**Kick-off: driverless electric carrier for orchards and vineyards**

Our client is a start-up that rents field machines to fruit growers. It has growers signed up for next spring, and needs the first machines working in their rows by then. After that it wants 20 a year. The build cost should stay under €120,000 each.

The machine carries implements or crates up and down the rows without a driver.

- Load: 2,000 kg on a deck no higher than 1,100 mm. It must climb short 30% slopes on grass with that load, and reach 7 km/h on the level.
- Rows: at most 1,600 mm wide when driving along a row, and 2,400 mm high under hail nets. It has to turn into the next row on a 4 m headland without tearing the turf, and move sideways to line up.
- Ground: 150 mm clearance. All four wheels must stay on the ground with one of them on an 80 mm hump.
- Energy: 5 hours at an average of 12 kW, then a full charge within 12 hours from a 230 V, 32 A farm socket (IEC 60309-2).
- Transport: at most 2,700 kg empty, for a 3.5 t trailer.
- Implements: the growers' frames exist already. They locate on two 25 mm pins, 1,160 mm apart, and bolt down with four M16 on 1,040 x 920 mm, the first pair 320 mm behind the pins. They draw up to 30 A at 24 V.
- Weather: outdoors all year, IP54.
- Safety: people walk in the rows, so it must detect them ahead and behind. ISO 18497 applies. A stop has to end driving and implement power together. A tractor must be able to tow a dead machine out of the row.

The maker is a steel fabricator. Its milling machine takes pieces up to 1 m long, and there is no budget for casting patterns or moulds.

## Design

## What the load and slope ask for

I allow 2,400 kg empty, so the laden machine weighs 4,400 x 9.81 = 43.2 kN, or 10.8 kN a wheel. On a 30% slope, with 8% rolling resistance on grass, it needs 43.2 x (0.287 + 0.077) = 15.7 kN. On a tyre of 380 mm radius that is 1,490 N m a wheel. Bumps count as 2 g.

## Turning on 4 m of grass

| Option | Result |
|---|---|
| Front steering, 35° | Radius 2.3 / sin 35° = 4.0 m: far too wide |
| Tracks or skid steering | Turns on the spot, but tears turf |
| Four steered wheels | Turns on the spot and drives sideways |

I choose four steered legs, 2,300 mm apart along the machine and 900 mm across. Turning on the spot takes atan(1,150/450) = 69°, and sideways takes 90°. The range is therefore -45° to +90°. A central motor would need shafts through those joints, so each leg gets its own motor.

## Four wheels on uneven ground

A rigid frame lifts a wheel on the hump. Four sprung legs would need four guides and dampers, which the cost aim doesn't favour. Instead the front frame rolls ±6° on one slewing ring, with no drive. That gives 2 x 450 x sin 6° = 94 mm between the front wheels. Polyurethane buffers end the travel.

With half the laden weight on the front axle, 483 mm ahead of the ring, the ring carries 21.6 x 0.483 = 10.4 kN m. The worst of its 12 inner M12 screws sees 4 x 10,400 / (12 x 0.264) = 13 kN, or 26 kN at 2 g, below a preload of about 40 kN. The harness passes through the ring.

## Battery below the deck

Five hours at 12 kW is 60 kWh. Lead-acid at about 35 Wh/kg would weigh 1,700 kg and break the trailer limit. Eight lithium iron phosphate modules of 51.2 V and 150 Ah hold 61.4 kWh and weigh 544 kg. In series they give 410 V, so four motors at 11 kW draw 107 A. At 51 V it would be 860 A.

The modules are 438 mm high, so on top of the frame they would spoil the loading height. They hang between the axles in a tub on twelve M8 bolts, and the deck stays at 950 mm.

## Wheel drive

A direct-drive motor would have to make over 1,000 N m inside the rim. A 30 N m motor with a bought 40:1 planetary wheel gearbox gives 1,120 N m rated and 1,760 N m peak. The gearbox is rated at 2,500 N m, and its own tapered rollers carry the wheel. At 335°/s the machine does 8.0 km/h.

The 60 N m spring brake holds 2,400 N m at the wheel. Parking laden on 30% needs 12.4 kN x 0.38 = 4,700 N m in all, and the four brakes together hold twice that.

The motor sits in a 324 mm drum on the leg. The leg plate stands 250 mm inboard of the tyre's centre and carries 10.8 x 0.25 = 2.7 kN m. Alone, a plate of 256 x 15 mm would see 280 MPa at rest and 560 MPa at 2 g, above the 355 MPa yield. A folded 6 mm stiffener closes it to a box with a section modulus of about 50 cm³, which brings this to 2,700 / 50 = 54 MPa at rest and 108 MPa at 2 g. Its welds to the drum are still to be worked out.

## Steering axis

Turning a standing tyre at a friction of 0.7 takes about 0.7 x 10.8 kN x 0.122 m = 920 N m; the lever is √(0.34²/8 + 0.02²), from the tread's width and its offset from the axis. A 245 N m gearmotor through 17:63 teeth gives 890 N m rated and 1,500 N m peak, so standing turns use some of the peak.

The worst load is a safety stop. The brake limits it to 2,400 / 0.38 = 6.3 kN at the ground.

- Lower kingpin seat: 6.3 x 1,000/201 = 31 kN, or 52 MPa on 60 x 10 mm.
- Kingpin, 60 mm, at the upper bearing: 25 kN x 0.10 m = 2.5 kN m, or 120 MPa.
- Lower 32012 bearing: 6.3 x 899/71 = 80 kN, against a static rating near 120 kN.

## Frames that never see a mill

The frames are longer than 1 m, so no bore can be cut after welding. Each hood is bored as a loose piece. The lower seat is a turned bush with 2 mm of play all round in its plate, welded last on a mandrel through the hood's bore. A shim of 1 to 5 mm takes up the height. The slewing ring lies on 2 mm of casting resin, poured after welding.

An aluminium frame would be lighter, but the trailer limit doesn't need it and the cost aim speaks against it. The main members share one S355 tube, 90 x 50 x 8 mm. The long rails have 15 mm doublers. I estimate 125 MPa at rest and 250 MPa at 2 g. Without the doublers the section is a third weaker, and 2 g would give about 380 MPa.

## Materials and processes at 20 a year

| Pieces | Material | Process and what it asks |
|---|---|---|
| Rails, beams | S355 tube | Sawn mitres, drilled |
| Hoods, bulkheads, leg plates | S355 plate | Laser, folds at a 12 mm inside radius; bores cut before welding |
| Tub; lidar guard | S235 | Laser, folded, welded |
| Cabinets, box lids | DC01, 2 mm | Laser, folded |
| Kingpins, rotor shafts | 42CrMo4 | Turned; shaft journals ground |
| Steering gears, pinions | 16MnCr5 | Hobbed, case-hardened, bore ground |
| Motor housings, shields | Aluminium 6061-T6 | Turned; lead heat to the drum |
| Mast and base | Aluminium 6063-T6 profile | Sawn, tapped |

Stators and rotors, gearboxes, gearmotors, the slewing ring, drives, modules, sensors and wheels are bought. One twin inverter and one twin steering drive serve each axle, which halves the number of units.

## Cables that follow a 135° turn

Each motor's power and signal cables hang in a free loop, 675 mm long, clamped at the tray and at the leg. I estimate a smallest bend radius of 120 mm, or 7.5 diameters of the 16 mm cable.

## Stopping, and getting home dead

A two-channel safety controller reads the lidar, two rear scanners, three stop buttons, the radio stop and a tilt sensor. A stop disables the drives, closes the brakes and opens two contactors in series before the implement's socket. For towing, a 24 V supply carried on the tractor lifts the brakes, through a socket under the rear tray.

## Assembly and service

1. Weld and coat the frames; bed the ring and join them.
2. Hang the steering gearmotors, then fit each leg with its motor already run on the bench.
3. Drop the kingpin in from above and clamp it from below.
4. Fit cable brackets and drives, then raise the filled tub from below.
5. Fit power box, cabinets, sensors, mast and wheels.

For service, the tub comes down once its leads are disconnected and its twelve bolts are out, and a leg comes out once its wheel, cable bracket, gear-case screws and kingpin are off, and the motor covers and cable clamps of both legs on that axle.

## Check against the brief

The model that follows doesn't yet have the spacer kit, the guard over the rear leads, or the changes asked for below to towing, the sideways speed limit and the battery. Towing, the guard, the speed limit, the tipping angle, the open weld sums and the pricing hold up its release, and the battery holds up the tub.

| Target | Verdict |
|---|---|
| 2,000 kg payload | To be tested; stresses are estimates |
| 30% slope | Met for force: 1,760 against 1,490 N m; time at peak and grip on grass to be tested |
| 7 km/h | Met: 8.0 |
| Width 1,600 mm | Met: about 1,410 straight, and under 1,600 up to 30° of steering; at larger angles the tyres reach about 1,690 |
| Height 2,400 mm | Met: 2,100 |
| 4 m headland, sideways | Met for room: 3.43 m circle without an overhanging implement; 90°. Turf to be tested, as steering at a standstill scrubs it |
| Deck 1,100 mm | Met: 950 |
| Clearance 150 mm | Met unladen: 202 under the leg plates. Laden, the tyres may squash by 202 - 150 = 52 mm, to be checked against their maker's load table |
| 80 mm hump | Met: 94 |
| 5 h at 12 kW | To be tested when new, and missed with age: 5.1 h nominal leaves no reserve for ageing. The modules must hold more than 150 Ah, by a margin to be worked out from their ageing, which adds weight and charging time |
| 12 h charge | Met by calculation with 150 Ah: 61.4 / 6.6 = 9.3 h before losses. To be worked out again for the larger modules, which may take 12 x 6.6 = 79 kWh at most |
| 2,700 kg | About 2,400 estimated with 150 Ah; to be weighed with the larger modules |
| Implement frame, 24 V 30 A | Met for pins, bolts and current, and for room between the pins and the first bolts: the router is on the mast, as on the front member its antennas would stand about 160 mm above the deck there. Whether each grower's frame clears the rear hoods, the rear inverter and its leads is to be tested |
| IP54, detection, ISO 18497 | To be tested |
| Outdoors all year | Missed in frost: lithium iron phosphate cells must not be charged below 0 °C, and the tub has no heater. It needs one, whose power counts in the charging time |
| Stop, towing | Provided; to be tested. Towing fails if the wheels stand turned, as the tow socket frees the wheels only: the steering stays locked at its last angle. Each steering gearmotor needs a brake release and a hand crank, to straighten its wheel first; whether both can be reached under an implement is to be checked |
| €120,000 | Not costed; served by stock tube, the passive pendulum and twin drives. Bought units and the maker's hours must be priced before release |
| First machines next spring, then 20 a year | Not shown: delivery times of the bought units and the maker's hours a machine must be set against these dates |

Weak spots, all still open:

- The hoods, bolts and cable brackets over the rear axle stand up to about 75 mm above the deck. Between the hoods, the rear inverter and its 410 V leads stand up to about 65 mm above it, the leads from 80 mm behind the last bolts. Implements must clear them all, and must never rest on the leads, which need a steel guard, at most 75 mm above the deck, against a frame set down wrongly. As the growers' frames exist already, a frame that meets any of these gets a kit of 100 mm spacers with longer pins and bolts, which puts it at 950 + 100 = 1,050 mm and leaves it 25 mm to sag.
- The rib that ties each lower pivot plate to its end beam is highly stressed in a laden safety stop, at an estimated 190 MPa. That is below the 355 MPa yield, but the fatigue of its welds must be worked out for repeated stops, and the 15 mm rib thickened if they fall short.
- Until the pendulum meets a buffer, only the rear axle holds the deck against rolling. Tall loads on cross slopes need a test. They could tip the machine, so a tilt sensor on the main frame, which carries the deck, lets the safety controller stop it. The sensor's limit is still missing: the tipping angle must be worked out for the tallest load, spacers included, and the limit set well short of that. Sideways the vehicle controller is to hold the machine to 1 km/h. The safety controller, which still lacks a safe speed signal, must watch that limit, as the stop itself could tip the machine there: the brakes push with up to 4 x 6.3 / 43.2 = 58% of the laden weight. From 0.28 m/s a stop on the level can lift the centre of gravity by 0.28² / (2 x 9.81) = 4 mm at most; what a slope leaves of that margin belongs to the same sum. This may bar tall loads from some slopes.

design.py (build123d, millimetres) builds the pieces and their assembly, and ends with product, the parts list, where each made piece names the folder of its shop programs. Its other words: bodies: what moves as one, the first standing still; joins: how the copies of a body hold; joints: a tree, each at 0 in the pose drawn; stops: copies that meet at the end of a range; couples: gears, screws, belts and cables; rolls: how it runs on the floor; cables: drawn only; order: each copy with the way it comes from, and how far; show: about six seconds of the product at work; along: threaded on before the wire is fixed; bends: pressed aside as the other moves; carries: the load of its use; yearly: how many are made in a year; spec: the ratings, loads, sizes and flows of such a product; drives: what moves each axis; tools: tool points with their payload; tolerances: datums, sizes and fits that matter, by piece. Part 1 of 7:

FILE: design.py
"""Driverless electric orchard carrier: four steered wheel legs, a pendulum front frame and a battery between the axles.

x runs across the vehicle, y along it with the nose at -y, z up.
"""
from functools import cache
from math import acos, asin, cos, degrees, hypot, pi, radians, sin, sqrt, tan

from build123d import *


# ---- Running gear
WHEELBASE, TRACK = 2300, 900  # between the steering axes
TYRE_R, TYRE_OFFSET, LUGS = 380, 20, 20  # the tyre's centre plane lies outside the steering axis
STEER_MIN, STEER_MAX, STEER_OVERRUN = -45, 90, 3
PIVOT_Z, PENDULUM = 590, 6
WHEEL_RATIO, GEARMOTOR_RATIO = 40, 120

# ---- Frame
RAIL_W, RAIL_H, RAIL_WALL, RAIL_R = 50, 90, 8, 10  # EN 10210 hollow section
TUBE, TUBE_WALL, TUBE_R = 40, 6, 8
RAIL_Z = 860
DECK_Z = RAIL_Z + RAIL_H
HALF_W, CORNER_Y, CORNER_L, CORNER_A = 650, 1235, 340, 30
END_X = HALF_W - CORNER_L * sin(radians(CORNER_A))
END_Y = CORNER_Y + CORNER_L * cos(radians(CORNER_A))
MAIN_Y, FRONT_Y = -650, -675  # the faces at the pendulum gap
MID_YS = (-330, 590)  # front faces of the members that carry the battery
NOSE_X, BUMPER_A = 175, 30
NOSE_Y = -END_Y - (END_X - NOSE_X) * tan(radians(BUMPER_A))
DOUBLER_T, DOUBLER_END_Y, DOUBLER_TAIL = 15, 720, 70
MEMBER_L = 2 * (HALF_W - RAIL_W - DOUBLER_T)
RAIL_HOLE_Y, RAIL_HOLE_Z, RAIL_HOLE_D = -397, 925, 8
BULKHEAD_T, BULKHEAD_INSET, BULKHEAD_R, BULKHEAD_A = 15, 21, 155, 34
MAIN_BULKHEAD_Y = MAIN_Y + BULKHEAD_INSET
RING_W, RING_STEP, RING_OD, RING_SPLIT, RING_ID = 56, 8, 386, 308, 234
RING_OUTER_PCD, RING_INNER_PCD, RING_SCREWS, HARNESS_HOLE = 356, 264, 12, 150
SEAT_T, SEAT_LIP, OUTER_SEAT, INNER_SEAT, SEAT_PLUG_PCDS = 8, 4, (426, 312), (304, 196), (406, 214)  # the slewing ring's seats
BED_T = 2  # of resin between each seat and its ring
RING_SPAN, OUTER_LIP, INNER_LIP = RING_W + 2 * (SEAT_T + BED_T), RING_OD + 0.4, RING_ID - 0.4
FRONT_BULKHEAD_Y = MAIN_BULKHEAD_Y - RING_SPAN
RIB_T, RIB_W, RIB_FROM, RIB_INSET = 12, 50, 130, 10
POST_RIB_X, POST_RIB_W = 205, 64  # behind the main bulkhead
STOP_X, STOP_Z, STOP_T, STOP_L, STOP_H, STOP_FOOT_T = 380, 565, 15, 116, 210, 12  # the pendulum's stops: a buffer's middle and top, and its bracket
BUFFER_W, BUFFER_L, BUFFER_H, BUFFER_PITCH, BUFFER_STUD = 80, 60, 40, 52, 30
SHELF_Z, BUFFER_Y = STOP_Z - BUFFER_H, FRONT_BULKHEAD_Y - BULKHEAD_T / 2
SOUNDER_AT, SOUNDER_SPIGOT = (-270, -210), 34  # on the main bulkhead, from the pivot
MAIN_EARTH, FRONT_EARTH = (-130, 220), (-40, 200)  # bonding points on the bulkheads, from the pivot
KEEL_X, KEEL_L, KEEL_H, TOW_HOLE = 82, 290, 260, 40
WEB_X, WEB_T, WEB_END_Y, BELLY_Z = 405, 12, -335, 255
WEB_GUSSET_W, WEB_GUSSET_L, WEB_GUSSET_T, WEB_GUSSET_ZS = 150, 160, 10, (864, 930)
FLOOR_Z, FLOOR_T = 294, 6
TRAY_W, TRAY_T, TRAY_H, TRAY_R, TRAY_Z = 236, 8, 68, 15, 872
CHORD_T, CHORD_H, TRAY_DRAIN_D, TRAY_PORT_D = 12, 40, 16, 44
TRAY_PORTS, TOW_SOCKET_AT = {-1: [(27, 360), (-27, 360)], 1: [(27, -440)]}, (55, 292)  # from the axle, front and rear
GUSSET_Y, GUSSET_T, GUSSET_DROP, GUSSET_A = 730, 6, 110, 26
DECK_PIN_X, DECK_PIN_D, DECK_PIN_H = 580, 25, 55
DECK_PIN_SEAT, DECK_WASHER_T, ANCHOR_X, ANCHOR_D, ANCHOR_THREAD = 22, 6, 520, 25, 32
SADDLE_YS, SADDLE_ZS, SADDLE_PITCH, SADDLE_H = (-110, 330), (871, 919), 26, 17  # the harness clips on the doublers

# ---- Hoods and pivot plates; u runs outward from the kingpin, v toward the middle of the vehicle
HOOD_T, HOOD_R, HOOD_TOP = 10, 12, 1005
HOOD_Z = HOOD_TOP - HOOD_T
HOOD_IN, HOOD_OUT, HOOD_END, HOOD_MID = -150, 130, -172, 218
HOOD_SLOPE, SKIRT_A, FLAP_GAP = 23, 60, 6
PLATE_Z, PLATE_R, PLATE_OUT, PLATE_END, PLATE_SLOPE = 795, 100, 147, -205, 22
PLATE_DRAINS = [(100, 90), (20, -140)]
FLAP_ROOT, FLAP_TIP, PLATE_RIB_U, PLATE_RIB_T, PLATE_RIB_TOE, PLATE_RIB_TOP = (85, -30), (38, -55), -18, 15, -180, 906  # the flap to the end beam, and its rib
PIN_D, PIN_NECK, PIN_FLANGE, PIN_FLANGE_T, PIN_PCD, PIN_BOLTS = 60, 75, 140, 8, 112, 8
KEEPER_D, KEEPER_T, KEEPER_PCD, SHIM_T = 90, 8, 40, 3  # the shim is picked from 1 to 5
PIN_BUSH_D, PIN_BUSH_FLANGE, PIN_BUSH_FLANGE_T, PIN_BUSH_PLAY = 120, 150, 8, 2
PIN_BUSH_DROP = 6  # the kingpin's seat runs on so far under the pivot plate
KEEPER_Z = PLATE_Z - PIN_BUSH_DROP
PIN_SEAT, NECK_SEAT = PIN_D - 0.03, PIN_NECK - 0.04
HOOD_BORE = PIN_NECK + 0.2  # room for what the welds pull; the flange's bolts then fix the pin
PIN_FLANGE_Z = HOOD_TOP  # the flange lies on the hood, and the leg hangs at the pin's shoulder: its height comes from the plate that carries gearmotor, guards and encoder
CUP_D, CUP_SEAT, CUP_W, SEAL_W = 95, 94.97, 23, 7  # tapered roller bearing 32012 in an N7 seat
HUB_D, HUB_Z, HUB_H, HUB_LIP = 130, 808, 110, 8
LOWER_CUP_Z, UPPER_CUP_Z = HUB_Z + HUB_LIP, HUB_Z + HUB_H - HUB_LIP - CUP_W
MODULE, GEAR_TEETH, PINION_TEETH, BACKLASH = 4, 63, 17, 0.2
GEAR_W, PINION_W, PINION_BORE, GEAR_PCD, GEAR_SCREWS = 35, 34, 32, 170, 8
GEAR_BORE = HUB_D + 0.15
RETAINER_D, RETAINER_T, PINION_RECESS = 42, 8, 8.5
NIP_GUARD_T, NIP_GUARD_Z, NIP_GUARD_SCREW_X, NIP_GUARD_SCREW_Z, NIPPLE_Z = 2, 877, 40, 931, 897
CASE_T, CASE_R, CASE_BORE, CASE_MOUTH, CASE_GAP, GEAR_DISC_D, GEAR_DISC_T = 1.5, 134.5, 194, 64, 3, 280, 2  # the gear's case
CASE_ROOF_T, CASE_RELIEF = 3, 5  # the roof carries the whole case from two tabs
MESH = MODULE * (GEAR_TEETH + PINION_TEETH) / 2
HEAD, HEAD_H, HEAD_PITCH, HEAD_AXIS = 110, 80, 84, 41  # the gearmotor's right-angle head
SENSOR_V, SENSOR_PITCH, MAGNET_H, SENSOR_GAP, SENSOR_SHIM_T = -90, 24, 6, 1.5, 1

# ---- Legs
LEG_U, LEG_T, LEG_R, LEG_TOP_W = -222, 15, 178, 256
ARM_Z, ARM_TOP, ARM_T, ARM_FLOOR_T, ARM_WEB_T, ARM_R = 812, 872, 15, 12, 8, 104
GEAR_Z = ARM_TOP + GEAR_DISC_T
CASE_Z = GEAR_Z + GEAR_W + CASE_GAP  # under the roof of the gear's case
STIFFENER_T, STIFFENER_R, STIFFENER_W, STIFFENER_A, STIFFENER_D = 6, 8, 100, 55, 60
FLANK_R, FLANK_RAMP, FLANK_SNIPE = 350, 4, 10  # where the stiffener's flanks stand on the drum's neck
LUG_W, LUG_L, LUG_U = 24, 35, -152
DRUM_D, DRUM_WALL, DRUM_L, DRUM_U = 324, 12.5, 284, -20  # its length takes in the leg plate, the neck and the flange
DRUM_TUBE_L, LEG_HOLE = DRUM_U - LEG_U, 292  # tube and neck butt on the leg plate round its hole, so the tube's own size and roundness meet no fit
DRUM_FLANGE_D, DRUM_FLANGE_BORE, DRUM_FLANGE_T = 328, 297, 15
DRUM_NECK_L = DRUM_L - DRUM_TUBE_L - LEG_T - DRUM_FLANGE_T
END_PLATE_D, END_PLATE_T = 312, 24.4  # ground from plate of 25
COVER_T, COVER_PCD, COVER_SCREWS = 5, 311, 12
GASKET_T, GASKET_FIT = 2, 1.6  # free, and squeezed by a fifth
POWER_GLAND_R, SIGNAL_GLAND_R, COVER_VENT_R, ELBOW_H, POWER_REACH, SIGNAL_REACH = 110, 139, 77, 26, 50, 40
COVER_Z = DRUM_L + GASKET_FIT + COVER_T
CLAMP_H, CLAMP_L, CLAMP_POWER_X, CLAMP_SCREWS, CLAMP_TILT = 54, 30, 24, [(-14, 0), (43, 0)], 15
CLAMP_AT = (15, 316)  # the power cable's axis on a leg: toward the vehicle's end, and over the wheel's axis
MOTOR_CABLE_D, FEEDBACK_CABLE_D = 16, 7
TIED = (MOTOR_CABLE_D + FEEDBACK_CABLE_D) / 2  # between their axes
CLAMP_Z = DRUM_U - LEG_U + LEG_T + STIFFENER_D

# ---- Wheel motor and gearbox; z runs inboard from the drum's end plate
MOTOR_D, SHIELD_SPIGOT, TIE_PCD = 256, 9, 238
HOUSING_Z, HOUSING_L, REGISTER_D, REGISTER_L, REGISTER_PLAY, MOUTH_D = 24, 136, 206, 4, 0.06, 211
STATOR_D, STATOR_BORE, STACK_Z, STACK_L, WINDING = 210, 140, 52, 80, 20  # the end windings stand 4 clear of both shields
DOWEL_D, DOWEL_L, DOWEL_A = 6, 30, 22.5  # pins the stator to the housing, round its axis and along it
ROTOR_BORE, JOURNAL_D, BEARING_D, BEARING_W = 50, 35, 72, 17  # ball bearing 6207
STATOR_SEAT = STATOR_D - 0.3  # shrunk on at 130 C; 0.15 is left with the housing at 90 C and the stator at 100 C
ROTOR_SEAT, JOURNAL_SEAT = ROTOR_BORE + 0.05, JOURNAL_D + 0.01  # a shrink fit, and the bearings' tight seat
FRONT_BEARING_Z, REAR_BEARING_Z, BEARING_LAND, WAVE_SPACE = 21, 146, 3, 2
SHAFT_SEAL_D, SHAFT_SEAL_Z, SHAFT_SEAL_SHOULDER = 52, 11, 46  # the seal goes in from the gearbox's side, up to its shoulder
BALL_PCD, BALL_D, BEARING_SPLIT = 53.5, 11, 60
SHAFT_END_D, SHAFT_FROM, SHAFT_TO, ENCODER_BORE = 28, -45, 252, 12
SHAFT_END_SEAT = SHAFT_END_D - 0.03
KEY_W, KEY_H, KEY_L, KEY_SINK, KEY_ZS = 8, 7, 25, 4, (-28, 196)  # DIN 6885 A
BRAKE_Z, BRAKE_D, BRAKE_L, BRAKE_PCD = 176, 156, 52, 138
BRAKE_HUB_END, SHAFT_GROOVE_D, SHAFT_GROOVE_W, SHAFT_CLIP_T = 38, 26.6, 1.6, 1.5  # DIN 471 for a shaft of 28
ENCODER_L, ENCODER_PITCH, LEAD_R = 32, 70, 88
O_RING_BORE, O_RING_CORD, O_GROOVE_D, O_GROOVE_W, O_GROOVE_AT = 124, 3, 125.3, 4, 5  # on both spigots, so far from their flanges
SPIGOT_D, SPIGOT_L, SPINDLE_PCD, SPINDLE_SCREWS, HEAD_SINK = 130, 14, 170, 8, 13
HUB_FLANGE_Z, BARREL_D, STUD_PCD, STUDS, DISC_T = 71, 185, 230, 8, 8

# ---- Battery
TUB_X, TUB_Z, TUB_TOP, TUB_T, TUB_LIP, TUB_GAP = 560, 330, 880, 4, 30, 8
TUB_YS = (MID_YS[0] + RAIL_W + TUB_GAP, MID_YS[1] - TUB_GAP)
TUB_L, TUB_Y = TUB_YS[1] - TUB_YS[0], sum(TUB_YS) / 2
HANGER, HANGER_T, HANGER_L, HANGER_XS = 50, 6, 700, range(-300, 301, 120)
CELL_L, CELL_W, CELL_H, CELL_X, CELL_PITCH, CELL_EAR, POLE_X = 440, 190, 438, 268, 194, 238, 150
CELL_YS = [CELL_PITCH * (k - 1.5) for k in range(4)]
EAR_T, EAR_STAGGER, PAD_T, PAD_FIT, LEDGE, LEDGE_T = 3, 70, 3, 2, 60, 8
CELL_Z = TUB_Z + TUB_T + PAD_FIT
LEDGE_Z = CELL_Z + CELL_H - EAR_T
LID_T, LID_SEAL_T, BUSH_D, BUSH_L, STUD_L = 2, 15, 8.7, 10, 18  # the lid seats on its bushes, with the foam squeezed by a third
HANDLES, HANDLE_PITCH = [(50, 350), (200, 380)], 60
WINDOW_Y, WINDOW_Z, WINDOW_W, WINDOW_H = -105, 405, 84, 112
BOX_Y, BOX_Z, BOX_W, BOX_H, BOX_D, BOX_T, BOX_LID = 118, 581, 345, 460, 90, 2, 40
OUTLET_XS, OUTLET_Z, VENT_X, TUB_EARTH = (-45, 45), 788, 200, (200, 370)
WALL_BUSHES = [(y, 570 + k * z) for y, z in ((-123, 25), (-106, 30), (-64, 30)) for k in (-1, 1)]
DISCONNECT_Y, DISCONNECT_Z, DISCONNECT_PITCH, DISCONNECT_HOLE = 380, 812, 100, 44  # on the right wall
INLET_Y, INLET_Z, INLET_PITCH, INLET_OFF, INLET_EARTH = 440, 660, 104, 62, (520, 590)  # on the right wall

# ---- Side cabinets
CAB_W, CAB_H, CAB_D, CAB_T, CAB_LIP = 250, 296, 225, 2, 18
CAB_Y, CAB_ZS = -465, (692, 394)
CAB_SCREWS = [(x, y) for x in (-100, 100) for y in (-120, 120)]
DEVICE_YS, DEVICE_PITCH, CAB_PORT, STRIP_H = (70, -70), 170, 44, 8
DEVICE_DEPTHS = (None, 96, 94, 94, 50, 44, 38, 32)  # behind the stop board's place, two to a cabinet
DOOR_D, LATCH_X, LATCH_D = 13, 92, 20
SEAL_FIT, SEAL_BITE, SEAL_WIDE, SEAL_WALL = 12, 0.3, 8, 1.2  # the doors' hollow seal
SEAL_T = SEAL_FIT + SEAL_BITE
KNUCKLE_D, KNUCKLE_L, KNUCKLE_Y = 12, 24, 95
BOARD_L, BOARD_W, BOARD_T, BOARD_INSET, STANDOFF = 156, 88, 1.6, 5, 10
COLUMN_X, COLUMN_Y, COLUMN_Z, COLUMN_D, COLUMN_T, COLUMN_BEND = 624, -632, 650, 46, 5, 8

# ---- Nose, lamps, stop buttons, mast
NOSE_BOX_W, NOSE_BOX_H, NOSE_BOX_L, NOSE_T = 260, 68, 290, 5
NOSE_SCREWS = [(x, y) for x in (-150, 150) for y in (NOSE_Y + TUBE / 2, -END_Y + RAIL_W / 2)]
GUARD_W, GUARD_D, GUARD_Z, GUARD_TOP, GUARD_T = 140, 100, 902, 1045, 4
GUARD_SCREW_X, GUARD_SCREW_Z, BAND_Z, BAND_SCREW_Z, BAND_SCREW_Y = 35, 925, 922, 963, -1612
LIDAR_Y, LIDAR_Z, LIDAR_D = -1640, 954, 112
GUARD_PORT = 75
GUARD_WINDOW, GUARD_WINDOW_H = (19, 75), 18  # from the front beam
LAMP_D, LAMP_EAR, STOP_BOX, STOP_PITCH = 78, 46, 68, 52
LAMP_AT = {-1: 278, 1: 165}  # along the corner rail, front and rear
STOP_AT = {-1: 198, 1: 62}
SCANNER_X, SCANNER_Y, SCANNER_T = 602, 1465, 4
PROFILE, BASE_L, BASE_YS, BASE_SCREW_X = 40, 900, (-1242, -1030), 315
CORE_DEPTH, BASE_SINK_D, BASE_WASHER_T = 12, 17, 1.6  # screws bear on the profile's core, under its slot
BASE_TOP = HOOD_TOP + PROFILE
MAST_L, MAST_Y = 975, BASE_YS[1]
MAST_TOP, MAST_TIE_ZS = BASE_TOP + MAST_L, (1500, 1780)
LINK_L, LINK_SCREW_YS = BASE_YS[1] - BASE_YS[0] - PROFILE, (-125, -50)
BRACKET_T, ANTENNA_Y = 3, -1140
MAST_BOX, MAST_BOX_D, MAST_BOX_LID, MAST_BOX_X = 380, 120, 40, -170
MAST_BOX_Z = BASE_TOP + 5 + MAST_BOX / 2
ROUTER_X, ROUTER_Z, ROUTER_PLATE_T = 110, 1560, 5  # high above the deck, with its antennas clear of the mast
PUCK_X, CONDUIT_D = 388, 25

# ---- Drives on the trays: one inverter and one steering drive to a bay, each with two channels; v runs from the axle toward the middle of the vehicle
INVERTER_V, INVERTER_PITCH, INVERTER_CASE = 95, (114, 180), (96, 300, 120)
DRIVER_V, DRIVER_PITCH, DRIVER_CASE = -175, (70, 136), (160, 120, 105)
# A socket's thread and its face (a side, or 0 for the face toward the vehicle's middle), its place along that face, and its height
INVERTER_SOCKETS = {"plus": (25, 0, 27, 95), "minus": (25, 0, 27, 50), "loom": (23, 0, -27, 50), "release": (12, 0, -27, 95),
                    **{(name, side): (size, side, y, z) for name, size, y, z in (("motor", 23, -7, 105), ("feedback", 12, 30, 80), ("link", 17, -120, 90)) for side in (1, -1)}}
DRIVER_SOCKETS = {**{("motor", side): (17, 0, side * 68, 28) for side in (1, -1)},
                  **{(name, side): (size, side, y, 90) for name, size, y in (("link", 17, 35), ("encoder", 12, 0), ("lamp", 12, -35)) for side in (1, -1)}}
PLUG_SIZES = {25: (32, 54), 23: (28, 64), 17: (21, 50), 12: (15, 46)}  # across the coupling nut, and long
LOOP_V, LOOP_Z, LOOP_A, LOOP_REACH = 92, 989, 45, 77  # a loop bracket's bend, and the power cable's axis in its clamp
LOOP = [((276, -29, 964), (4, -9, -2)), ((226, -227, 806), (-7, 1, -7)), ((160, -182, 747), (-5, 7, -4))]  # the hanging loop: points and ways in x, v and z, with the wheel straight
LOOP_T, LOOP_FOOT, LOOP_FOOT_Z, LOOP_SCREWS = 6, (60, 40), 898, [(22, 24), (48, 10)]  # a driver passes beside and under the gearmotor
POWER_BOX, POWER_BOX_Y, POWER_FLOOR, POWER_WALL, POWER_FEET = (500, 200, 130), -440, 10, 4, (530, 184)

CORNERS = [(1, -1), (-1, -1), (1, 1), (-1, 1)]  # front left, front right, rear left, rear right
CLEAR = {3: 3.4, 4: 4.5, 5: 5.5, 6: 6.6, 8: 9, 10: 11, 12: 13.5, 16: 17.5}  # ISO 273 medium
PITCH = {3: 0.5, 4: 0.7, 5: 0.8, 6: 1, 8: 1.25, 10: 1.5, 12: 1.75, 16: 2}
KEY_SIZE = {3: 2.5, 4: 3, 5: 4, 6: 5, 8: 6, 10: 8, 12: 10}
CLINCH_HOLE, BUSH_HOLE = 6.4, 20  # for an M5 clinch nut and for a cable's grommet
ON = (Align.CENTER, Align.CENTER, Align.MIN)
UNDER = (Align.CENTER, Align.CENTER, Align.MAX)


# ======== Sketches and features that many pieces share

def polar(r, angle):
    return r * cos(radians(angle)), r * sin(radians(angle))


def circle_of(pcd, count, start=0):
    return [polar(pcd / 2, start + 360 * k / count) for k in range(count)]


def corners_of(x, y):
    return [(sx * x / 2, sy * y / 2) for sx in (-1, 1) for sy in (-1, 1)]


def outline(points, plane=Plane.XY, corner=fillet):
    """A closed sketch; a third number rounds (or chamfers) that corner."""
    area = sum(p[0] * q[1] - q[0] * p[1] for p, q in zip(points, [*points[1:], points[0]]))
    with BuildSketch(plane, mode=Mode.PRIVATE) as sketch:
        Polygon(*[p[:2] for p in (points if area > 0 else points[::-1])], align=None)
        for x, y, size in (p for p in points if len(p) == 3):
            corner(sketch.vertices().sort_by_distance((x, y, 0))[0], size)
    return sketch.sketch


def half_section(points):
    """(r, z) of a round piece; a third number chamfers that corner."""
    return outline(points, Plane.XZ, chamfer)


def holes(points, d, depth, plane=Plane.XY):
    """Holes that start on the plane and run along its normal."""
    with BuildSketch(plane, mode=Mode.PRIVATE) as sketch:
        with Locations(*points):
            Circle(d / 2)
    extrude(sketch.sketch, depth, mode=Mode.SUBTRACT)


def blind_holes(points, d, depth, plane):
    """Tapped blind holes: the thread, then three pitches of tap drill and its point."""
    core, run = (d - PITCH[d]) / 2, depth + 3 * PITCH[d]
    for x, y in points:
        at = plane.shift_origin(plane.from_local_coords((x, y, 0)))
        section = half_section([(0, 0), (d / 2, 0), (d / 2, depth), (core, depth), (core, run), (0, run + 0.6 * core)])
        revolve(at * section, Axis(at.origin, at.z_dir), mode=Mode.SUBTRACT)


def countersinks(points, size, top):
    """Seats for ISO 10642 heads in the face at z = top."""
    with Locations(*[(x, y, top) for x, y in points]):
        CounterSinkHole(CLEAR[size] / 2, 1.12 * size, HOOD_T, 90)


def fold(a, b, angle, radius, t, flange, on=Plane.XY):
    """Bends a flange off the edge a-b, to its left; up for a positive angle. flange: a length, or an outline (along, out). Gives the flange's plane."""
    start, stop, up = on.from_local_coords((*a, 0)), on.from_local_coords((*b, 0)), on.z_dir
    along, width = (stop - start).normalized(), (stop - start).length
    axis = Axis(start + up * (t + radius if angle > 0 else -radius), along if angle > 0 else -along)
    revolve(Face(Wire.make_polygon([start, stop, stop + up * t, start + up * t])), axis, abs(angle))
    way, out = (v.rotate(Axis((0, 0, 0), axis.direction), abs(angle)) for v in (start - axis.position, up))
    plane = Plane(axis.position + way, along, out)
    points = flange if isinstance(flange, list) else [(0, 0), (width, 0), (width, flange), (0, flange)]
    extrude(outline(points, plane), t, dir=out)
    return plane


def pan(width, height, depth, t):
    """A rectangular base with four flanges bent up at a radius of t; the sizes are outside."""
    x, y, gap = width / 2 - 2 * t, height / 2 - 2 * t, t / 2
    extrude(outline([(-x, -y), (x, -y), (x, y), (-x, y)]), t)
    edges = [((-x, gap - y), (-x, y - gap)), ((gap - x, y), (x - gap, y)), ((x, y - gap), (x, gap - y)), ((x - gap, -y), (gap - x, -y))]
    planes = []
    for a, b in edges:
        run, wing = hypot(b[0] - a[0], b[1] - a[1]), gap + t - 0.2
        planes.append(fold(a, b, 90, t, t, [(0, 0), (run, 0), (run + wing, wing), (run + wing, depth - 2 * t), (-wing, depth - 2 * t), (-wing, wing)]))
    return planes


def rise(height, angle, radius):
    """The flange's length that brings its inner face to that height."""
    return (height - radius * (1 - cos(radians(angle)))) / sin(radians(angle))


def hollow_section(w, h, wall, r):
    with BuildSketch(Plane.YZ, mode=Mode.PRIVATE) as sketch:
        with Locations((w / 2, h / 2)):
            RectangleRounded(w, h, r)
            RectangleRounded(w - 2 * wall, h - 2 * wall, r - wall, mode=Mode.SUBTRACT)
    return sketch.sketch


def tube(length, start=0, end=0, section=(RAIL_W, RAIL_H, RAIL_WALL, RAIL_R)):
    """A mitred tube along x; its outer face, of that length, lies in y = 0."""
    extrude(hollow_section(*section), length)
    if start:
        split(bisect_by=Plane((0, 0, 0), z_dir=(*polar(1, -start), 0)))
    if end:
        split(bisect_by=Plane((length, 0, 0), z_dir=(*polar(1, 180 + end), 0)))


def gear_outline(teeth):
    """Involute spur teeth at 20 degrees, one tooth centred on +x."""
    pitch_r = MODULE * teeth / 2
    base, tip, root = pitch_r * cos(radians(20)), pitch_r + MODULE, pitch_r - 1.25 * MODULE

    def half_angle(r):
        roll = acos(min(base / r, 1))
        return ((pi * MODULE / 2 - BACKLASH) / (2 * pitch_r) + tan(radians(20)) - radians(20) - tan(roll) + roll) * 180 / pi

    fillet_top = root + 0.37 * MODULE
    form = max(base, fillet_top)
    radii = [form + (tip - form) * f for f in (0, 0.2, 0.45, 0.7, 1)]
    foot, step = half_angle(form) + 0.34 * MODULE / root * 180 / pi, 360 / teeth
    with BuildLine(mode=Mode.PRIVATE) as tooth:
        for side in (-1, 1):
            Spline(*[polar(r, side * half_angle(r)) for r in radii])
            if form > fillet_top:
                Line(polar(form, side * half_angle(form)), polar(fillet_top, side * (half_angle(form) + 0.3)))
            RadiusArc(polar(fillet_top, side * (half_angle(form) + 0.3 * (form > fillet_top))), polar(root, side * foot), side * 0.47 * MODULE)
        Line(polar(tip, -half_angle(tip)), polar(tip, half_angle(tip)))
        Line(polar(root, foot), polar(root, step - foot))
    return Face(Wire([edge.rotate(Axis.Z, k * step) for k in range(teeth) for edge in tooth.edges()]))


def slot_profile():
    """40 x 40 aluminium profile with four slots of 8 and a core for M8: the outline's points."""
    side = [(20, -18), (20, -4), (16, -4), (16, -10), (13, -10), (8, -5), (8, 5), (13, 10), (16, 10), (16, 4), (20, 4), (20, 18)]
    return [p for turn in range(4) for p in ([(x, y), (-y, x), (-x, -y), (y, -x)][turn] for x, y in side)]


PROFILE_CORE, SLOT_LIP = 6.8, 4


# ======== Standard parts

@cache
def make_cap_screw(d, length):
    head = {3: 5.5, 4: 7, 5: 8.5}.get(d, 1.5 * d + (d < 12))
    with BuildPart() as part:
        revolve(half_section([(0, -length), (d / 2, -length, d / 12), (d / 2, 0), (head / 2, 0), (head / 2, d, d / 10), (0, d)]), Axis.Z)
        with BuildSketch(Plane.XY.offset(d)):
            RegularPolygon(KEY_SIZE[d] / 2, 6, major_radius=False)
        extrude(amount=-0.55 * d, mode=Mode.SUBTRACT)
    return part.part


@cache
def make_button_screw(d, length):
    head, high = {4: 7.6, 5: 9.5, 6: 10.5, 8: 14}[d], 0.55 * d
    with BuildPart() as part:
        Cylinder(d / 2, length, align=UNDER)
        revolve(outline([(0, 0), (head / 2, 0), (head / 2, high, 0.85 * high), (0, high)], Plane.XZ), Axis.Z)
        with BuildSketch(Plane.XY.offset(high)):
            RegularPolygon(0.31 * d, 6, major_radius=False)
        extrude(amount=-0.6 * high, mode=Mode.SUBTRACT)
    return part.part


@cache
def make_countersunk_screw(d, length):
    with BuildPart() as part:
        revolve(half_section([(0, -length), (d / 2, -length, d / 10), (d / 2, -0.62 * d), (1.12 * d, 0), (0, 0)]), Axis.Z)
        with BuildSketch():
            RegularPolygon(0.3 * d, 6, major_radius=False)
        extrude(amount=-0.4 * d, mode=Mode.SUBTRACT)
    return part.part


@cache
def make_hex_bolt(d, length):
    flats, high = {6: (10, 4), 8: (13, 5.3), 10: (16, 6.4)}[d]
    with BuildPart() as part:
        Cylinder(d / 2, length, align=UNDER)
        with BuildSketch():
            RegularPolygon(flats / 2, 6, major_radius=False)
        extrude(amount=high)
    return part.part


@cache
def make_nut(d, nylon=0):
    """nylon: the height of a locking collar."""
    flats, high = {6: (10, 5.2), 8: (13, 6.8), 10: (16, 8.4), 16: (24, 14.8)}[d]
    with BuildPart() as part:
        with BuildSketch():
            RegularPolygon(flats / 2, 6, major_radius=False)
            Circle(d / 2, mode=Mode.SUBTRACT)
        extrude(amount=high)
        if nylon:
            revolve(half_section([(d / 2, high), (0.47 * flats, high), (0.47 * flats, high + nylon, 0.7), (d / 2, high + nylon)]), Axis.Z)
    return part.part


@cache
def make_stud(length):
    """M6, self-clinching; its head lies flush in the sheet's far face, at z = 0."""
    with BuildPart() as part:
        revolve(half_section([(0, 0), (3, 0), (3, length, 0.6), (0, length)]), Axis.Z)
    return part.part


@cache
def make_ring(outside, bore, width, edge=0):
    """Seals, washers and the rotor pack; lips, waves and magnets are left out"""
    with BuildPart() as part:
        Cylinder(outside / 2, width, align=ON)
        Hole(bore / 2)
        if edge:
            chamfer(part.edges().filter_by(GeomType.CIRCLE), edge)
    return part.part


@cache
def make_clinch_nut():
    """M5; its body lies on z = 0."""
    with BuildPart() as part:
        revolve(half_section([(2.5, -0.9), (CLINCH_HOLE / 2, -0.9), (CLINCH_HOLE / 2, 0), (4.35, 0), (4.35, 2), (2.5, 2)]), Axis.Z)
    return part.part


def make_bearing_inner():
    """6207: the inner ring with its balls and seals, which are drawn as one band"""
    with BuildPart() as part:
        add(make_ring(BEARING_SPLIT - 0.2, JOURNAL_D, BEARING_W, 0.7))
        with Locations((0, 0, BEARING_W / 2)):
            Torus(BALL_PCD / 2, BALL_D / 2)
    return part.part


def make_bearing_outer():
    with BuildPart() as part:
        add(make_ring(BEARING_D, BEARING_SPLIT, BEARING_W, 0.7))
        with Locations((0, 0, BEARING_W / 2)):
            Torus(BALL_PCD / 2, BALL_D / 2 + 0.1, mode=Mode.SUBTRACT)
    return part.part


def make_o_ring():
    with BuildPart() as part:
        Torus((O_RING_BORE + O_RING_CORD) / 2, O_RING_CORD / 2)
    return part.part


def make_dowel():
    with BuildPart() as part:
        revolve(half_section([(0, 0), (DOWEL_D / 2, 0, 0.6), (DOWEL_D / 2, DOWEL_L, 0.6), (0, DOWEL_L)]), Axis.Z)
    return part.part


def make_grease_nipple():
    """DIN 71412 A, with a drive-in shank of 6. The serrations that bite into the sheet are left out"""
    with BuildPart() as part:
        revolve(half_section([(0, -5), (3.02, -5, 0.5), (3.02, 0), (4, 0), (4, 3), (2.2, 4.5), (2.2, 6), (3.25, 7.5), (3.25, 10, 1.2), (0, 10)]), Axis.Z)
    return part.part


def make_shaft_clip():
    with BuildPart() as part:
        with BuildSketch():
            with Locations((-0.8, 0)):
                Circle(SHAFT_GROOVE_D / 2 + 2.4)
            with Locations((15, 5), (15, -5)):
                Circle(2.8)
                Circle(1, mode=Mode.SUBTRACT)
            Circle(SHAFT_GROOVE_D / 2, mode=Mode.SUBTRACT)
            Rectangle(SHAFT_GROOVE_D, 5, align=(Align.MIN, Align.CENTER), mode=Mode.SUBTRACT)
        extrude(amount=SHAFT_CLIP_T)
    return part.part


def make_slot_nut():
    with BuildPart() as part:
        extrude(outline([(-8, 0), (-8, -3), (-4, -7), (4, -7), (8, -3), (8, 0)], Plane.XZ), 10, both=True)
        holes([(0, 0)], 8, -7)
    return part.part


def make_key():
    with BuildPart() as part:
        with BuildSketch():
            SlotOverall(KEY_L, KEY_W)
        extrude(amount=KEY_H)
    return part.part


# ======== Frames

SMALL_TUBE = (TUBE, TUBE, TUBE_WALL, TUBE_R)
OUTER_FACE = Plane((0, 0, RAIL_H / 2), (1, 0, 0), (0, 1, 0))  # of a rail; its normal points into the wall


def make_long_rail():
    with BuildPart() as part:
        tube(CORNER_Y - MAIN_Y, 45, CORNER_A / 2)
        holes([(RAIL_HOLE_Y - MAIN_Y, RAIL_Z + RAIL_H / 2 - RAIL_HOLE_Z)], RAIL_HOLE_D, RAIL_WALL, OUTER_FACE)
    return part.part


def make_rail_doubler():
    """Welded along a long rail's inner face, where the payload bends it most; x runs along the vehicle, y up"""
    start, tail = MAIN_Y + RAIL_W, DOUBLER_END_Y - DOUBLER_TAIL
    with BuildPart() as part:
        extrude(outline([(start, RAIL_Z), (tail, RAIL_Z), (DOUBLER_END_Y, RAIL_Z + 30, 10), (DOUBLER_END_Y, DECK_Z - 30, 10), (tail, DECK_Z), (start, DECK_Z)]), DOUBLER_T)
        holes([(y, z) for y in SADDLE_YS for z in SADDLE_ZS], 5, DOUBLER_T)
    return part.part


def make_saddle(d):
    """Clips two cables of that diameter to a doubler"""
    with BuildPart() as part:  # its two halves are drawn as one block
        Box(20, SADDLE_PITCH + 20, SADDLE_H, align=ON)
        holes([(k * SADDLE_PITCH / 2, SADDLE_H / 2) for k in (-1, 1)], d, 20, Plane.YZ.offset(-10))
        Hole(CLEAR[5] / 2)
    return part.part


def make_short_rail():
    with BuildPart() as part:
        tube(CORNER_Y + FRONT_Y, 45, CORNER_A / 2)
    return part.part


def corner_rail(sx, sy):
    with BuildPart() as part:
        tube(CORNER_L, CORNER_A / 2, 45 - CORNER_A / 2)
        holes([(LAMP_AT[sy] + LAMP_EAR, 0)], 5, RAIL_WALL, OUTER_FACE)
        if sx > 0 or sy > 0:
            holes([(STOP_AT[sy] + k * STOP_PITCH / 2, -k * STOP_PITCH / 2) for k in (-1, 1)], 4, RAIL_WALL, OUTER_FACE)
    return part.part


def make_front_left_corner_rail():
    return corner_rail(1, -1)


def make_front_right_corner_rail():
    return corner_rail(-1, -1)


def make_rear_left_corner_rail():
    return corner_rail(1, 1)


def make_rear_right_corner_rail():
    return corner_rail(-1, 1)


def make_rear_beam():
    with BuildPart() as part:
        tube(2 * END_X, 45 - CORNER_A / 2, 45 - CORNER_A / 2)
    return part.part


def make_front_beam():
    with BuildPart() as part:
        tube(2 * END_X, 45 - CORNER_A / 2, 45 - CORNER_A / 2)
        holes([(END_X + k * GUARD_SCREW_X, RAIL_Z + RAIL_H / 2 - GUARD_SCREW_Z) for k in (-1, 1)], 8, RAIL_WALL, OUTER_FACE)
        holes([(END_X + x, RAIL_W / 2) for x, _ in NOSE_SCREWS[::2]], 6, RAIL_WALL)
    return part.part


def make_pendulum_beam():
    with BuildPart() as part:
        tube(2 * HALF_W, 45, 45)
    return part.part


def make_head_member():
    with BuildPart() as part:
        tube(2 * HALF_W, 45, 45)
        holes([(HALF_W + k * DECK_PIN_X, RAIL_W / 2) for k in (-1, 1)], DECK_PIN_SEAT, RAIL_H)
    return part.part


def make_cross_member():
    with BuildPart() as part:
        tube(MEMBER_L)
        holes([(MEMBER_L / 2 + x, RAIL_W / 2) for x in HANGER_XS], 8, RAIL_WALL)
        holes([(MEMBER_L / 2 + k * ANCHOR_X, RAIL_W / 2) for k in (-1, 1)], ANCHOR_D, RAIL_H)
    return part.part


def make_anchor_bush():
    """Welded flush into both walls of a cross member: M16 for an implement's bolt or a lashing eye, and open below to drain"""
    r, core, foot = ANCHOR_D / 2 - 0.15, (16 - PITCH[16]) / 2, RAIL_H - ANCHOR_THREAD
    with BuildPart() as part:
        revolve(half_section([(core, 0), (r, 0, 1), (r, RAIL_H, 1), (8, RAIL_H), (8, foot), (core, foot)]), Axis.Z)
    return part.part


def make_tow_eye():
    """Under the rear beam and the rear tray; x runs to the rear, y up"""
    up = TRAY_Z - RAIL_Z
    with BuildPart() as part:
        extrude(outline([(0, 0), (-RAIL_W, 0), (-RAIL_W, up), (-150, up), (-150, 0), (0, -150, 45)]), BULKHEAD_T)
        holes([(-45, -42)], TOW_HOLE, BULKHEAD_T)
    return part.part


def make_bumper_nose():
    with BuildPart() as part:
        tube(2 * NOSE_X, BUMPER_A / 2, BUMPER_A / 2, SMALL_TUBE)
        holes([(NOSE_X + x, TUBE / 2) for x, _ in NOSE_SCREWS[::2]], 6, TUBE_WALL)
        holes([(NOSE_X + 79, 12)], 5, -TUBE_WALL, Plane.XZ)
    return part.part


def make_bumper_wing():
    with BuildPart() as part:
        tube((END_X - NOSE_X) / cos(radians(BUMPER_A)), BUMPER_A / 2, 90 - BUMPER_A, SMALL_TUBE)
    return part.part


def make_sill():
    with BuildPart() as part:
        tube(2 * WEB_X, section=SMALL_TUBE)
    return part.part


def make_main_bulkhead():
    with BuildPart() as part:
        extrude(outline([(-WEB_X, BELLY_Z - PIVOT_Z, 8), (WEB_X, BELLY_Z - PIVOT_Z, 8), (WEB_X, RAIL_Z - PIVOT_Z), (-WEB_X, RAIL_Z - PIVOT_Z)]), BULKHEAD_T)
        holes([(0, 0)], HARNESS_HOLE, BULKHEAD_T)
        holes(circle_of(RING_OUTER_PCD, RING_SCREWS, 15), CLEAR[12], BULKHEAD_T)
        holes([MAIN_EARTH], 6, BULKHEAD_T)
        holes([SOUNDER_AT], CLEAR[16], BULKHEAD_T)
    return part.part


def on_stop_foot(x, z):
    """A point of the front bulkhead, from the pivot, that lies so far from the middle of the left buffer's top when the pendulum is at its stop."""
    return tuple(Vector(STOP_X + x, STOP_Z - PIVOT_Z + z).rotate(Axis.Z, PENDULUM))[:2]


def make_front_bulkhead():
    a, top, x = radians(BULKHEAD_A), RAIL_Z - PIVOT_Z, HALF_W - RAIL_W
    tip = -BULKHEAD_R / cos(a)
    inner, outer = (on_stop_foot(k * (BUFFER_W / 2 - 5), STOP_FOOT_T) for k in (-1, 1))
    lug = [(inner[0], tip + inner[0] * tan(a), 6), inner, outer, (outer[0], tip + outer[0] * tan(a), 20)]
    side = [*lug, (x, tip + x * tan(a)), (x, top)]
    with BuildPart() as part:
        extrude(outline([(0, tip, BULKHEAD_R), *side, *[(-u, *rest) for u, *rest in side[::-1]]]), BULKHEAD_T)
        holes([(0, 0)], HARNESS_HOLE, BULKHEAD_T)
        holes(circle_of(RING_INNER_PCD, RING_SCREWS), CLEAR[12], BULKHEAD_T)
        holes([FRONT_EARTH], 6, BULKHEAD_T)
    return part.part


def make_bulkhead_rib():
    with BuildPart() as part:
        extrude(outline([(0, 0), (460, 0), (460, 12), (380, RIB_W, 20), (60, RIB_W, 20), (0, 12)]), RIB_T)
    return part.part


def make_bulkhead_post():
    """A pair of these takes the slewing ring's moment to the head member and the floor; x runs to the rear, y up from the pivot"""
    top, foot, under_member = RAIL_Z - PIVOT_Z, FLOOR_Z + FLOOR_T - PIVOT_Z, MAIN_Y + RAIL_W - MAIN_BULKHEAD_Y - BULKHEAD_T
    with BuildPart() as part:
        extrude(outline([(0, foot), (30, foot), (POST_RIB_W, -170, 40), (POST_RIB_W, 170, 40), (under_member, top), (0, top)]), RIB_T)
    return part.part


def ring_seat(outside, bore, lip, pcd, start, plug_pcd):
    """A machined ring on a bulkhead, whose lip (from, to) centres one ring of the slewing bearing; it is plug-welded, and seamed at its rim"""
    with BuildPart() as part:
        revolve(half_section([(bore / 2, 0), (outside / 2, 0), (outside / 2, SEAT_T), (bore / 2, SEAT_T)]), Axis.Z)
        revolve(half_section([(lip[0] / 2, SEAT_T), (lip[1] / 2, SEAT_T), (lip[1] / 2, SEAT_T + SEAT_LIP), (lip[0] / 2, SEAT_T + SEAT_LIP)]), Axis.Z)
        holes(circle_of(pcd, RING_SCREWS, start), CLEAR[12], SEAT_T)
        holes(circle_of(plug_pcd, 6, start + 15), CLEAR[6], SEAT_T + SEAT_LIP)
    return part.part


def make_outer_ring_seat():
    return ring_seat(*OUTER_SEAT, (OUTER_LIP, OUTER_SEAT[0]), RING_OUTER_PCD, 15, SEAT_PLUG_PCDS[0])


def make_inner_ring_seat():
    return ring_seat(*INNER_SEAT, (INNER_SEAT[1], INNER_LIP), RING_INNER_PCD, 0, SEAT_PLUG_PCDS[1])


def ring_bed(outside, bore, pcd, start):
    """Poured between a seat and its ring once all welding is done; the ring stands true on three set pieces, and its screws are tightened when the resin has cured"""
    with BuildPart() as part:
        Cylinder(outside / 2, BED_T, align=ON)
        Hole(bore / 2)
        holes(circle_of(pcd, RING_SCREWS, start), CLEAR[12], BED_T)
    return part.part


def make_outer_ring_bed():
    return ring_bed(OUTER_LIP, OUTER_SEAT[1], RING_OUTER_PCD, 15)


def make_inner_ring_bed():
    return ring_bed(INNER_SEAT[0], INNER_LIP, RING_INNER_PCD, 0)


def make_keel():
    """A pair of these and the front tray carry the pendulum's moment to the front beam"""
    up, back = TRAY_Z - RAIL_Z, FRONT_BULKHEAD_Y - BULKHEAD_T - FRONT_Y + RAIL_W
    with BuildPart() as part:
        extrude(outline([(0, 0), (0, -KEEL_H), (30, -KEEL_H), (KEEL_L, -10), (KEEL_L, up), (back, up), (back, 0)]), RIB_T)
        holes([(130, -95)], TOW_HOLE, RIB_T)  # for a towing or lashing hook
    return part.part


def make_pendulum_stop():
    """The gusset under a buffer's shelf, in line with the web behind the bulkhead; x runs to the front, y up"""
    with BuildPart() as part:
        extrude(outline([(0, 0), (0, -STOP_H), (10, -STOP_H), (STOP_L - 6, -20), (STOP_L - 6, 0)]), STOP_T)
    return part.part


def make_stop_shelf():
    """y counts from the buffer's middle"""
    x, back = BUFFER_W / 2 + 2, MAIN_BULKHEAD_Y - BUFFER_Y
    with BuildPart() as part:
        extrude(outline([(-x, back - STOP_L, 6), (x, back - STOP_L, 6), (x, BUFFER_L / 2), (WEB_X - STOP_X - 6, back), (-x, back)]), STOP_T)
        holes(circle_of(BUFFER_PITCH, 2), CLEAR[10], STOP_T)
    return part.part


def make_stop_buffer():
    """Polyurethane, cast on a steel plate with two studs; 25 kN squeeze it by 5"""
    with BuildPart() as part:
        Box(BUFFER_W, BUFFER_L, BUFFER_H, align=ON)
        fillet(part.edges().filter_by(Axis.Z) + part.edges().group_by(Axis.Z)[-1], 4)
        with Locations(*circle_of(BUFFER_PITCH, 2)):
            Cylinder(5, BUFFER_STUD, align=UNDER)
    return part.part


def make_stop_foot():
    """Under a lug of the front bulkhead, where it meets its buffer flat"""
    with BuildPart() as part:
        with BuildSketch():
            RectangleRounded(BUFFER_W + 6, BUFFER_L + 6, 6)
        extrude(amount=STOP_FOOT_T)
    return part.part


def make_sounder():
    """Its spigot passes the bulkhead, and its lead leaves through the spigot"""
    with BuildPart() as part:
        revolve(half_section([(0, -SOUNDER_SPIGOT), (8, -SOUNDER_SPIGOT), (8, 0), (46, 0), (46, 62, 3), (40, 62), (24, 30), (18, 30), (14, 58), (0, 58)]), Axis.Z)
    return part.part


def make_web():
    """Carries two cabinets; x runs along the vehicle, y up"""
    front = MAIN_BULKHEAD_Y + BULKHEAD_T
    with BuildPart() as part:
        extrude(outline([(front, BELLY_Z), (WEB_END_Y, BELLY_Z, 10), (WEB_END_Y, RAIL_Z - 30), (MID_YS[0], RAIL_Z),
                         (MID_YS[0], DECK_Z - RAIL_R), (MAIN_Y + RAIL_W, DECK_Z - RAIL_R), (MAIN_Y + RAIL_W, RAIL_Z), (front, RAIL_Z)]), WEB_T)
        for z in CAB_ZS:
            holes([(CAB_Y + x, z + y) for x, y in CAB_SCREWS], 8, WEB_T)
            holes([(CAB_Y + k * DEVICE_PITCH / 2, z + y) for k in (-1, 1) for y in DEVICE_YS], 5, WEB_T)
            holes([(CAB_Y, z)], CAB_PORT, WEB_T)
    return part.part

def make_web_gusset():
    """One of a pair, on each side of a web, level with the cross member's top and bottom walls, which they lead the web's moment into; x runs from the web, y from the member"""
    w = (WEB_GUSSET_W - WEB_T) / 2
    with BuildPart() as part:
        extrude(outline([(0, 8), (8, 0), (w, 0), (w, 8), (8, WEB_GUSSET_L), (0, WEB_GUSSET_L)]), WEB_GUSSET_T)
    return part.part


def make_floor():
    x, front, rear = WEB_X - WEB_T, MAIN_BULKHEAD_Y + BULKHEAD_T - POWER_BOX_Y, WEB_END_Y - POWER_BOX_Y
    with BuildPart() as part:
        extrude(outline([(-x, front), (x, front), (x, rear), (-x, rear)]), FLOOR_T)
        holes(corners_of(*POWER_FEET), 6, FLOOR_T)
    return part.part


def tray(sy, front, rear):
    """A drained channel for an inverter and a steering drive; y counts from the axle"""
    x, foot = TRAY_W / 2 - TRAY_T - TRAY_R, TRAY_T + TRAY_R
    with BuildPart() as part:
        extrude(outline([(-x, front), (x, front), (x, rear), (-x, rear)]), TRAY_T)
        for side, start, end in ((-1, front, rear), (1, rear, front)):
            plane = fold((side * x, start), (side * x, end), 90, TRAY_R, TRAY_T, TRAY_H - foot)
            holes([(abs(-sy * (LOOP_V + v) - start), LOOP_FOOT_Z + z - TRAY_Z - foot) for v, z in LOOP_SCREWS], 6, TRAY_T, plane)
        for middle, pitch in ((INVERTER_V, INVERTER_PITCH), (DRIVER_V, DRIVER_PITCH)):
            holes([(u, v - sy * middle) for u, v in corners_of(*pitch)], 6, TRAY_T)
        holes([(u, y) for u in (-70, 70) for y in (front + 14, sy * 77, -sy * 280, rear - 14) if (u, y) != (70, rear - 14) or sy < 0], TRAY_DRAIN_D, TRAY_T)
        holes(TRAY_PORTS[sy], TRAY_PORT_D, TRAY_T)
        if sy > 0:
            holes([TOW_SOCKET_AT], BOX_PORT_D, TRAY_T)
    return part.part


def make_front_tray():
    return tray(-1, WHEELBASE / 2 - END_Y + RAIL_W, WHEELBASE / 2 + FRONT_Y - RAIL_W)


def make_rear_tray():
    return tray(1, MID_YS[1] + RAIL_W - WHEELBASE / 2, END_Y - RAIL_W - WHEELBASE / 2)


def make_tray_chord():
    """Flat bar inside each wall of the front tray, which makes it a beam for the pendulum's moment"""
    with BuildPart() as part:
        Box(END_Y + FRONT_Y - 2 * RAIL_W, CHORD_T, CHORD_H, align=(Align.MIN, Align.CENTER, Align.CENTER))
    return part.part


def clamp_screws(x, y, turn):
    """The screws of a cable clamp whose power cable lies at that point."""
    return [(x + u, y + v) for u, v in (polar(along - CLAMP_POWER_X, turn) for along, _ in CLAMP_SCREWS)]


def loop_bracket(hand):
    """Screwed to a tray's wall once the leg is in, it holds the upper end of a motor's loop; x is v, y up"""
    (length, high), up, out = LOOP_FOOT, LOOP_Z - LOOP_FOOT_Z, LOOP_REACH
    with BuildPart() as part:
        extrude(outline([(0, 0), (length, 0, 5), (length, high, 5), (0, high)]), LOOP_T)
        plane = fold((0, 0), (0, high), LOOP_A, LOOP_T, LOOP_T,
                     [(0, 0), (high, 0), (high, 24, 15), (up - 30, out - 24, 15), (up + 34, out - 8, 6), (up + 26, out + 24, 6), (up - 50, out + 6, 15), (0, 24, 15)])
        holes(clamp_screws(up, out, CLAMP_TILT), 6, LOOP_T, plane)
        holes(LOOP_SCREWS, CLEAR[6], LOOP_T)
        if hand < 0:
            mirror(about=Plane.YZ, mode=Mode.REPLACE)
    return part.part


def make_loop_bracket():
    return loop_bracket(1)


def make_mirrored_loop_bracket():
    return loop_bracket(-1)


def rear_gusset(hand):
    """The triangle under the rail ahead of a rear wheel; x runs inward from the rail's outer face, y down."""
    r, a = GUSSET_T * 1.5, radians(GUSSET_A)
    drop = GUSSET_DROP - (r + GUSSET_T) / cos(a)
    toe = (drop - 8) / tan(a)
    with BuildPart() as part:
        extrude(outline([(0, 0), (0, drop), (toe, 8), (toe, 0)]), GUSSET_T)
        fold((8, drop - 8 * tan(a)), (toe, 8), 90, r, GUSSET_T, 70)
        if hand < 0:
            mirror(about=Plane.YZ, mode=Mode.REPLACE)
    return part.part


def make_left_rear_gusset():
    return rear_gusset(1)


def make_right_rear_gusset():
    return rear_gusset(-1)


def make_deck_pin():
    """Its shank stands in both walls of the head member, and is drawn down from below"""
    r, shank, foot = DECK_PIN_D / 2, DECK_PIN_SEAT / 2 - 0.1, 1 - RAIL_H
    with BuildPart() as part:
        revolve(half_section([(0, foot), (shank, foot, 1), (shank, 0), (r, 0), (r, DECK_PIN_H, 2), (0, DECK_PIN_H)]), Axis.Z)
        blind_holes([(0, 0)], 10, 24, Plane.XY.offset(foot))
    return part.part


def make_deck_pin_washer():
    """Thick enough to bridge the pin's hole"""
    with BuildPart() as part:
        Cylinder(RAIL_W / 2 - RAIL_R, DECK_WASHER_T, align=ON)
        Hole(CLEAR[10] / 2)
    return part.part


def corner_u(v, inset):
    """u of the line that runs so far inside the corner rail's outer face."""
    return HALF_W - TRACK / 2 + (v + CORNER_Y - WHEELBASE / 2) * tan(radians(CORNER_A)) - inset / cos(radians(CORNER_A))
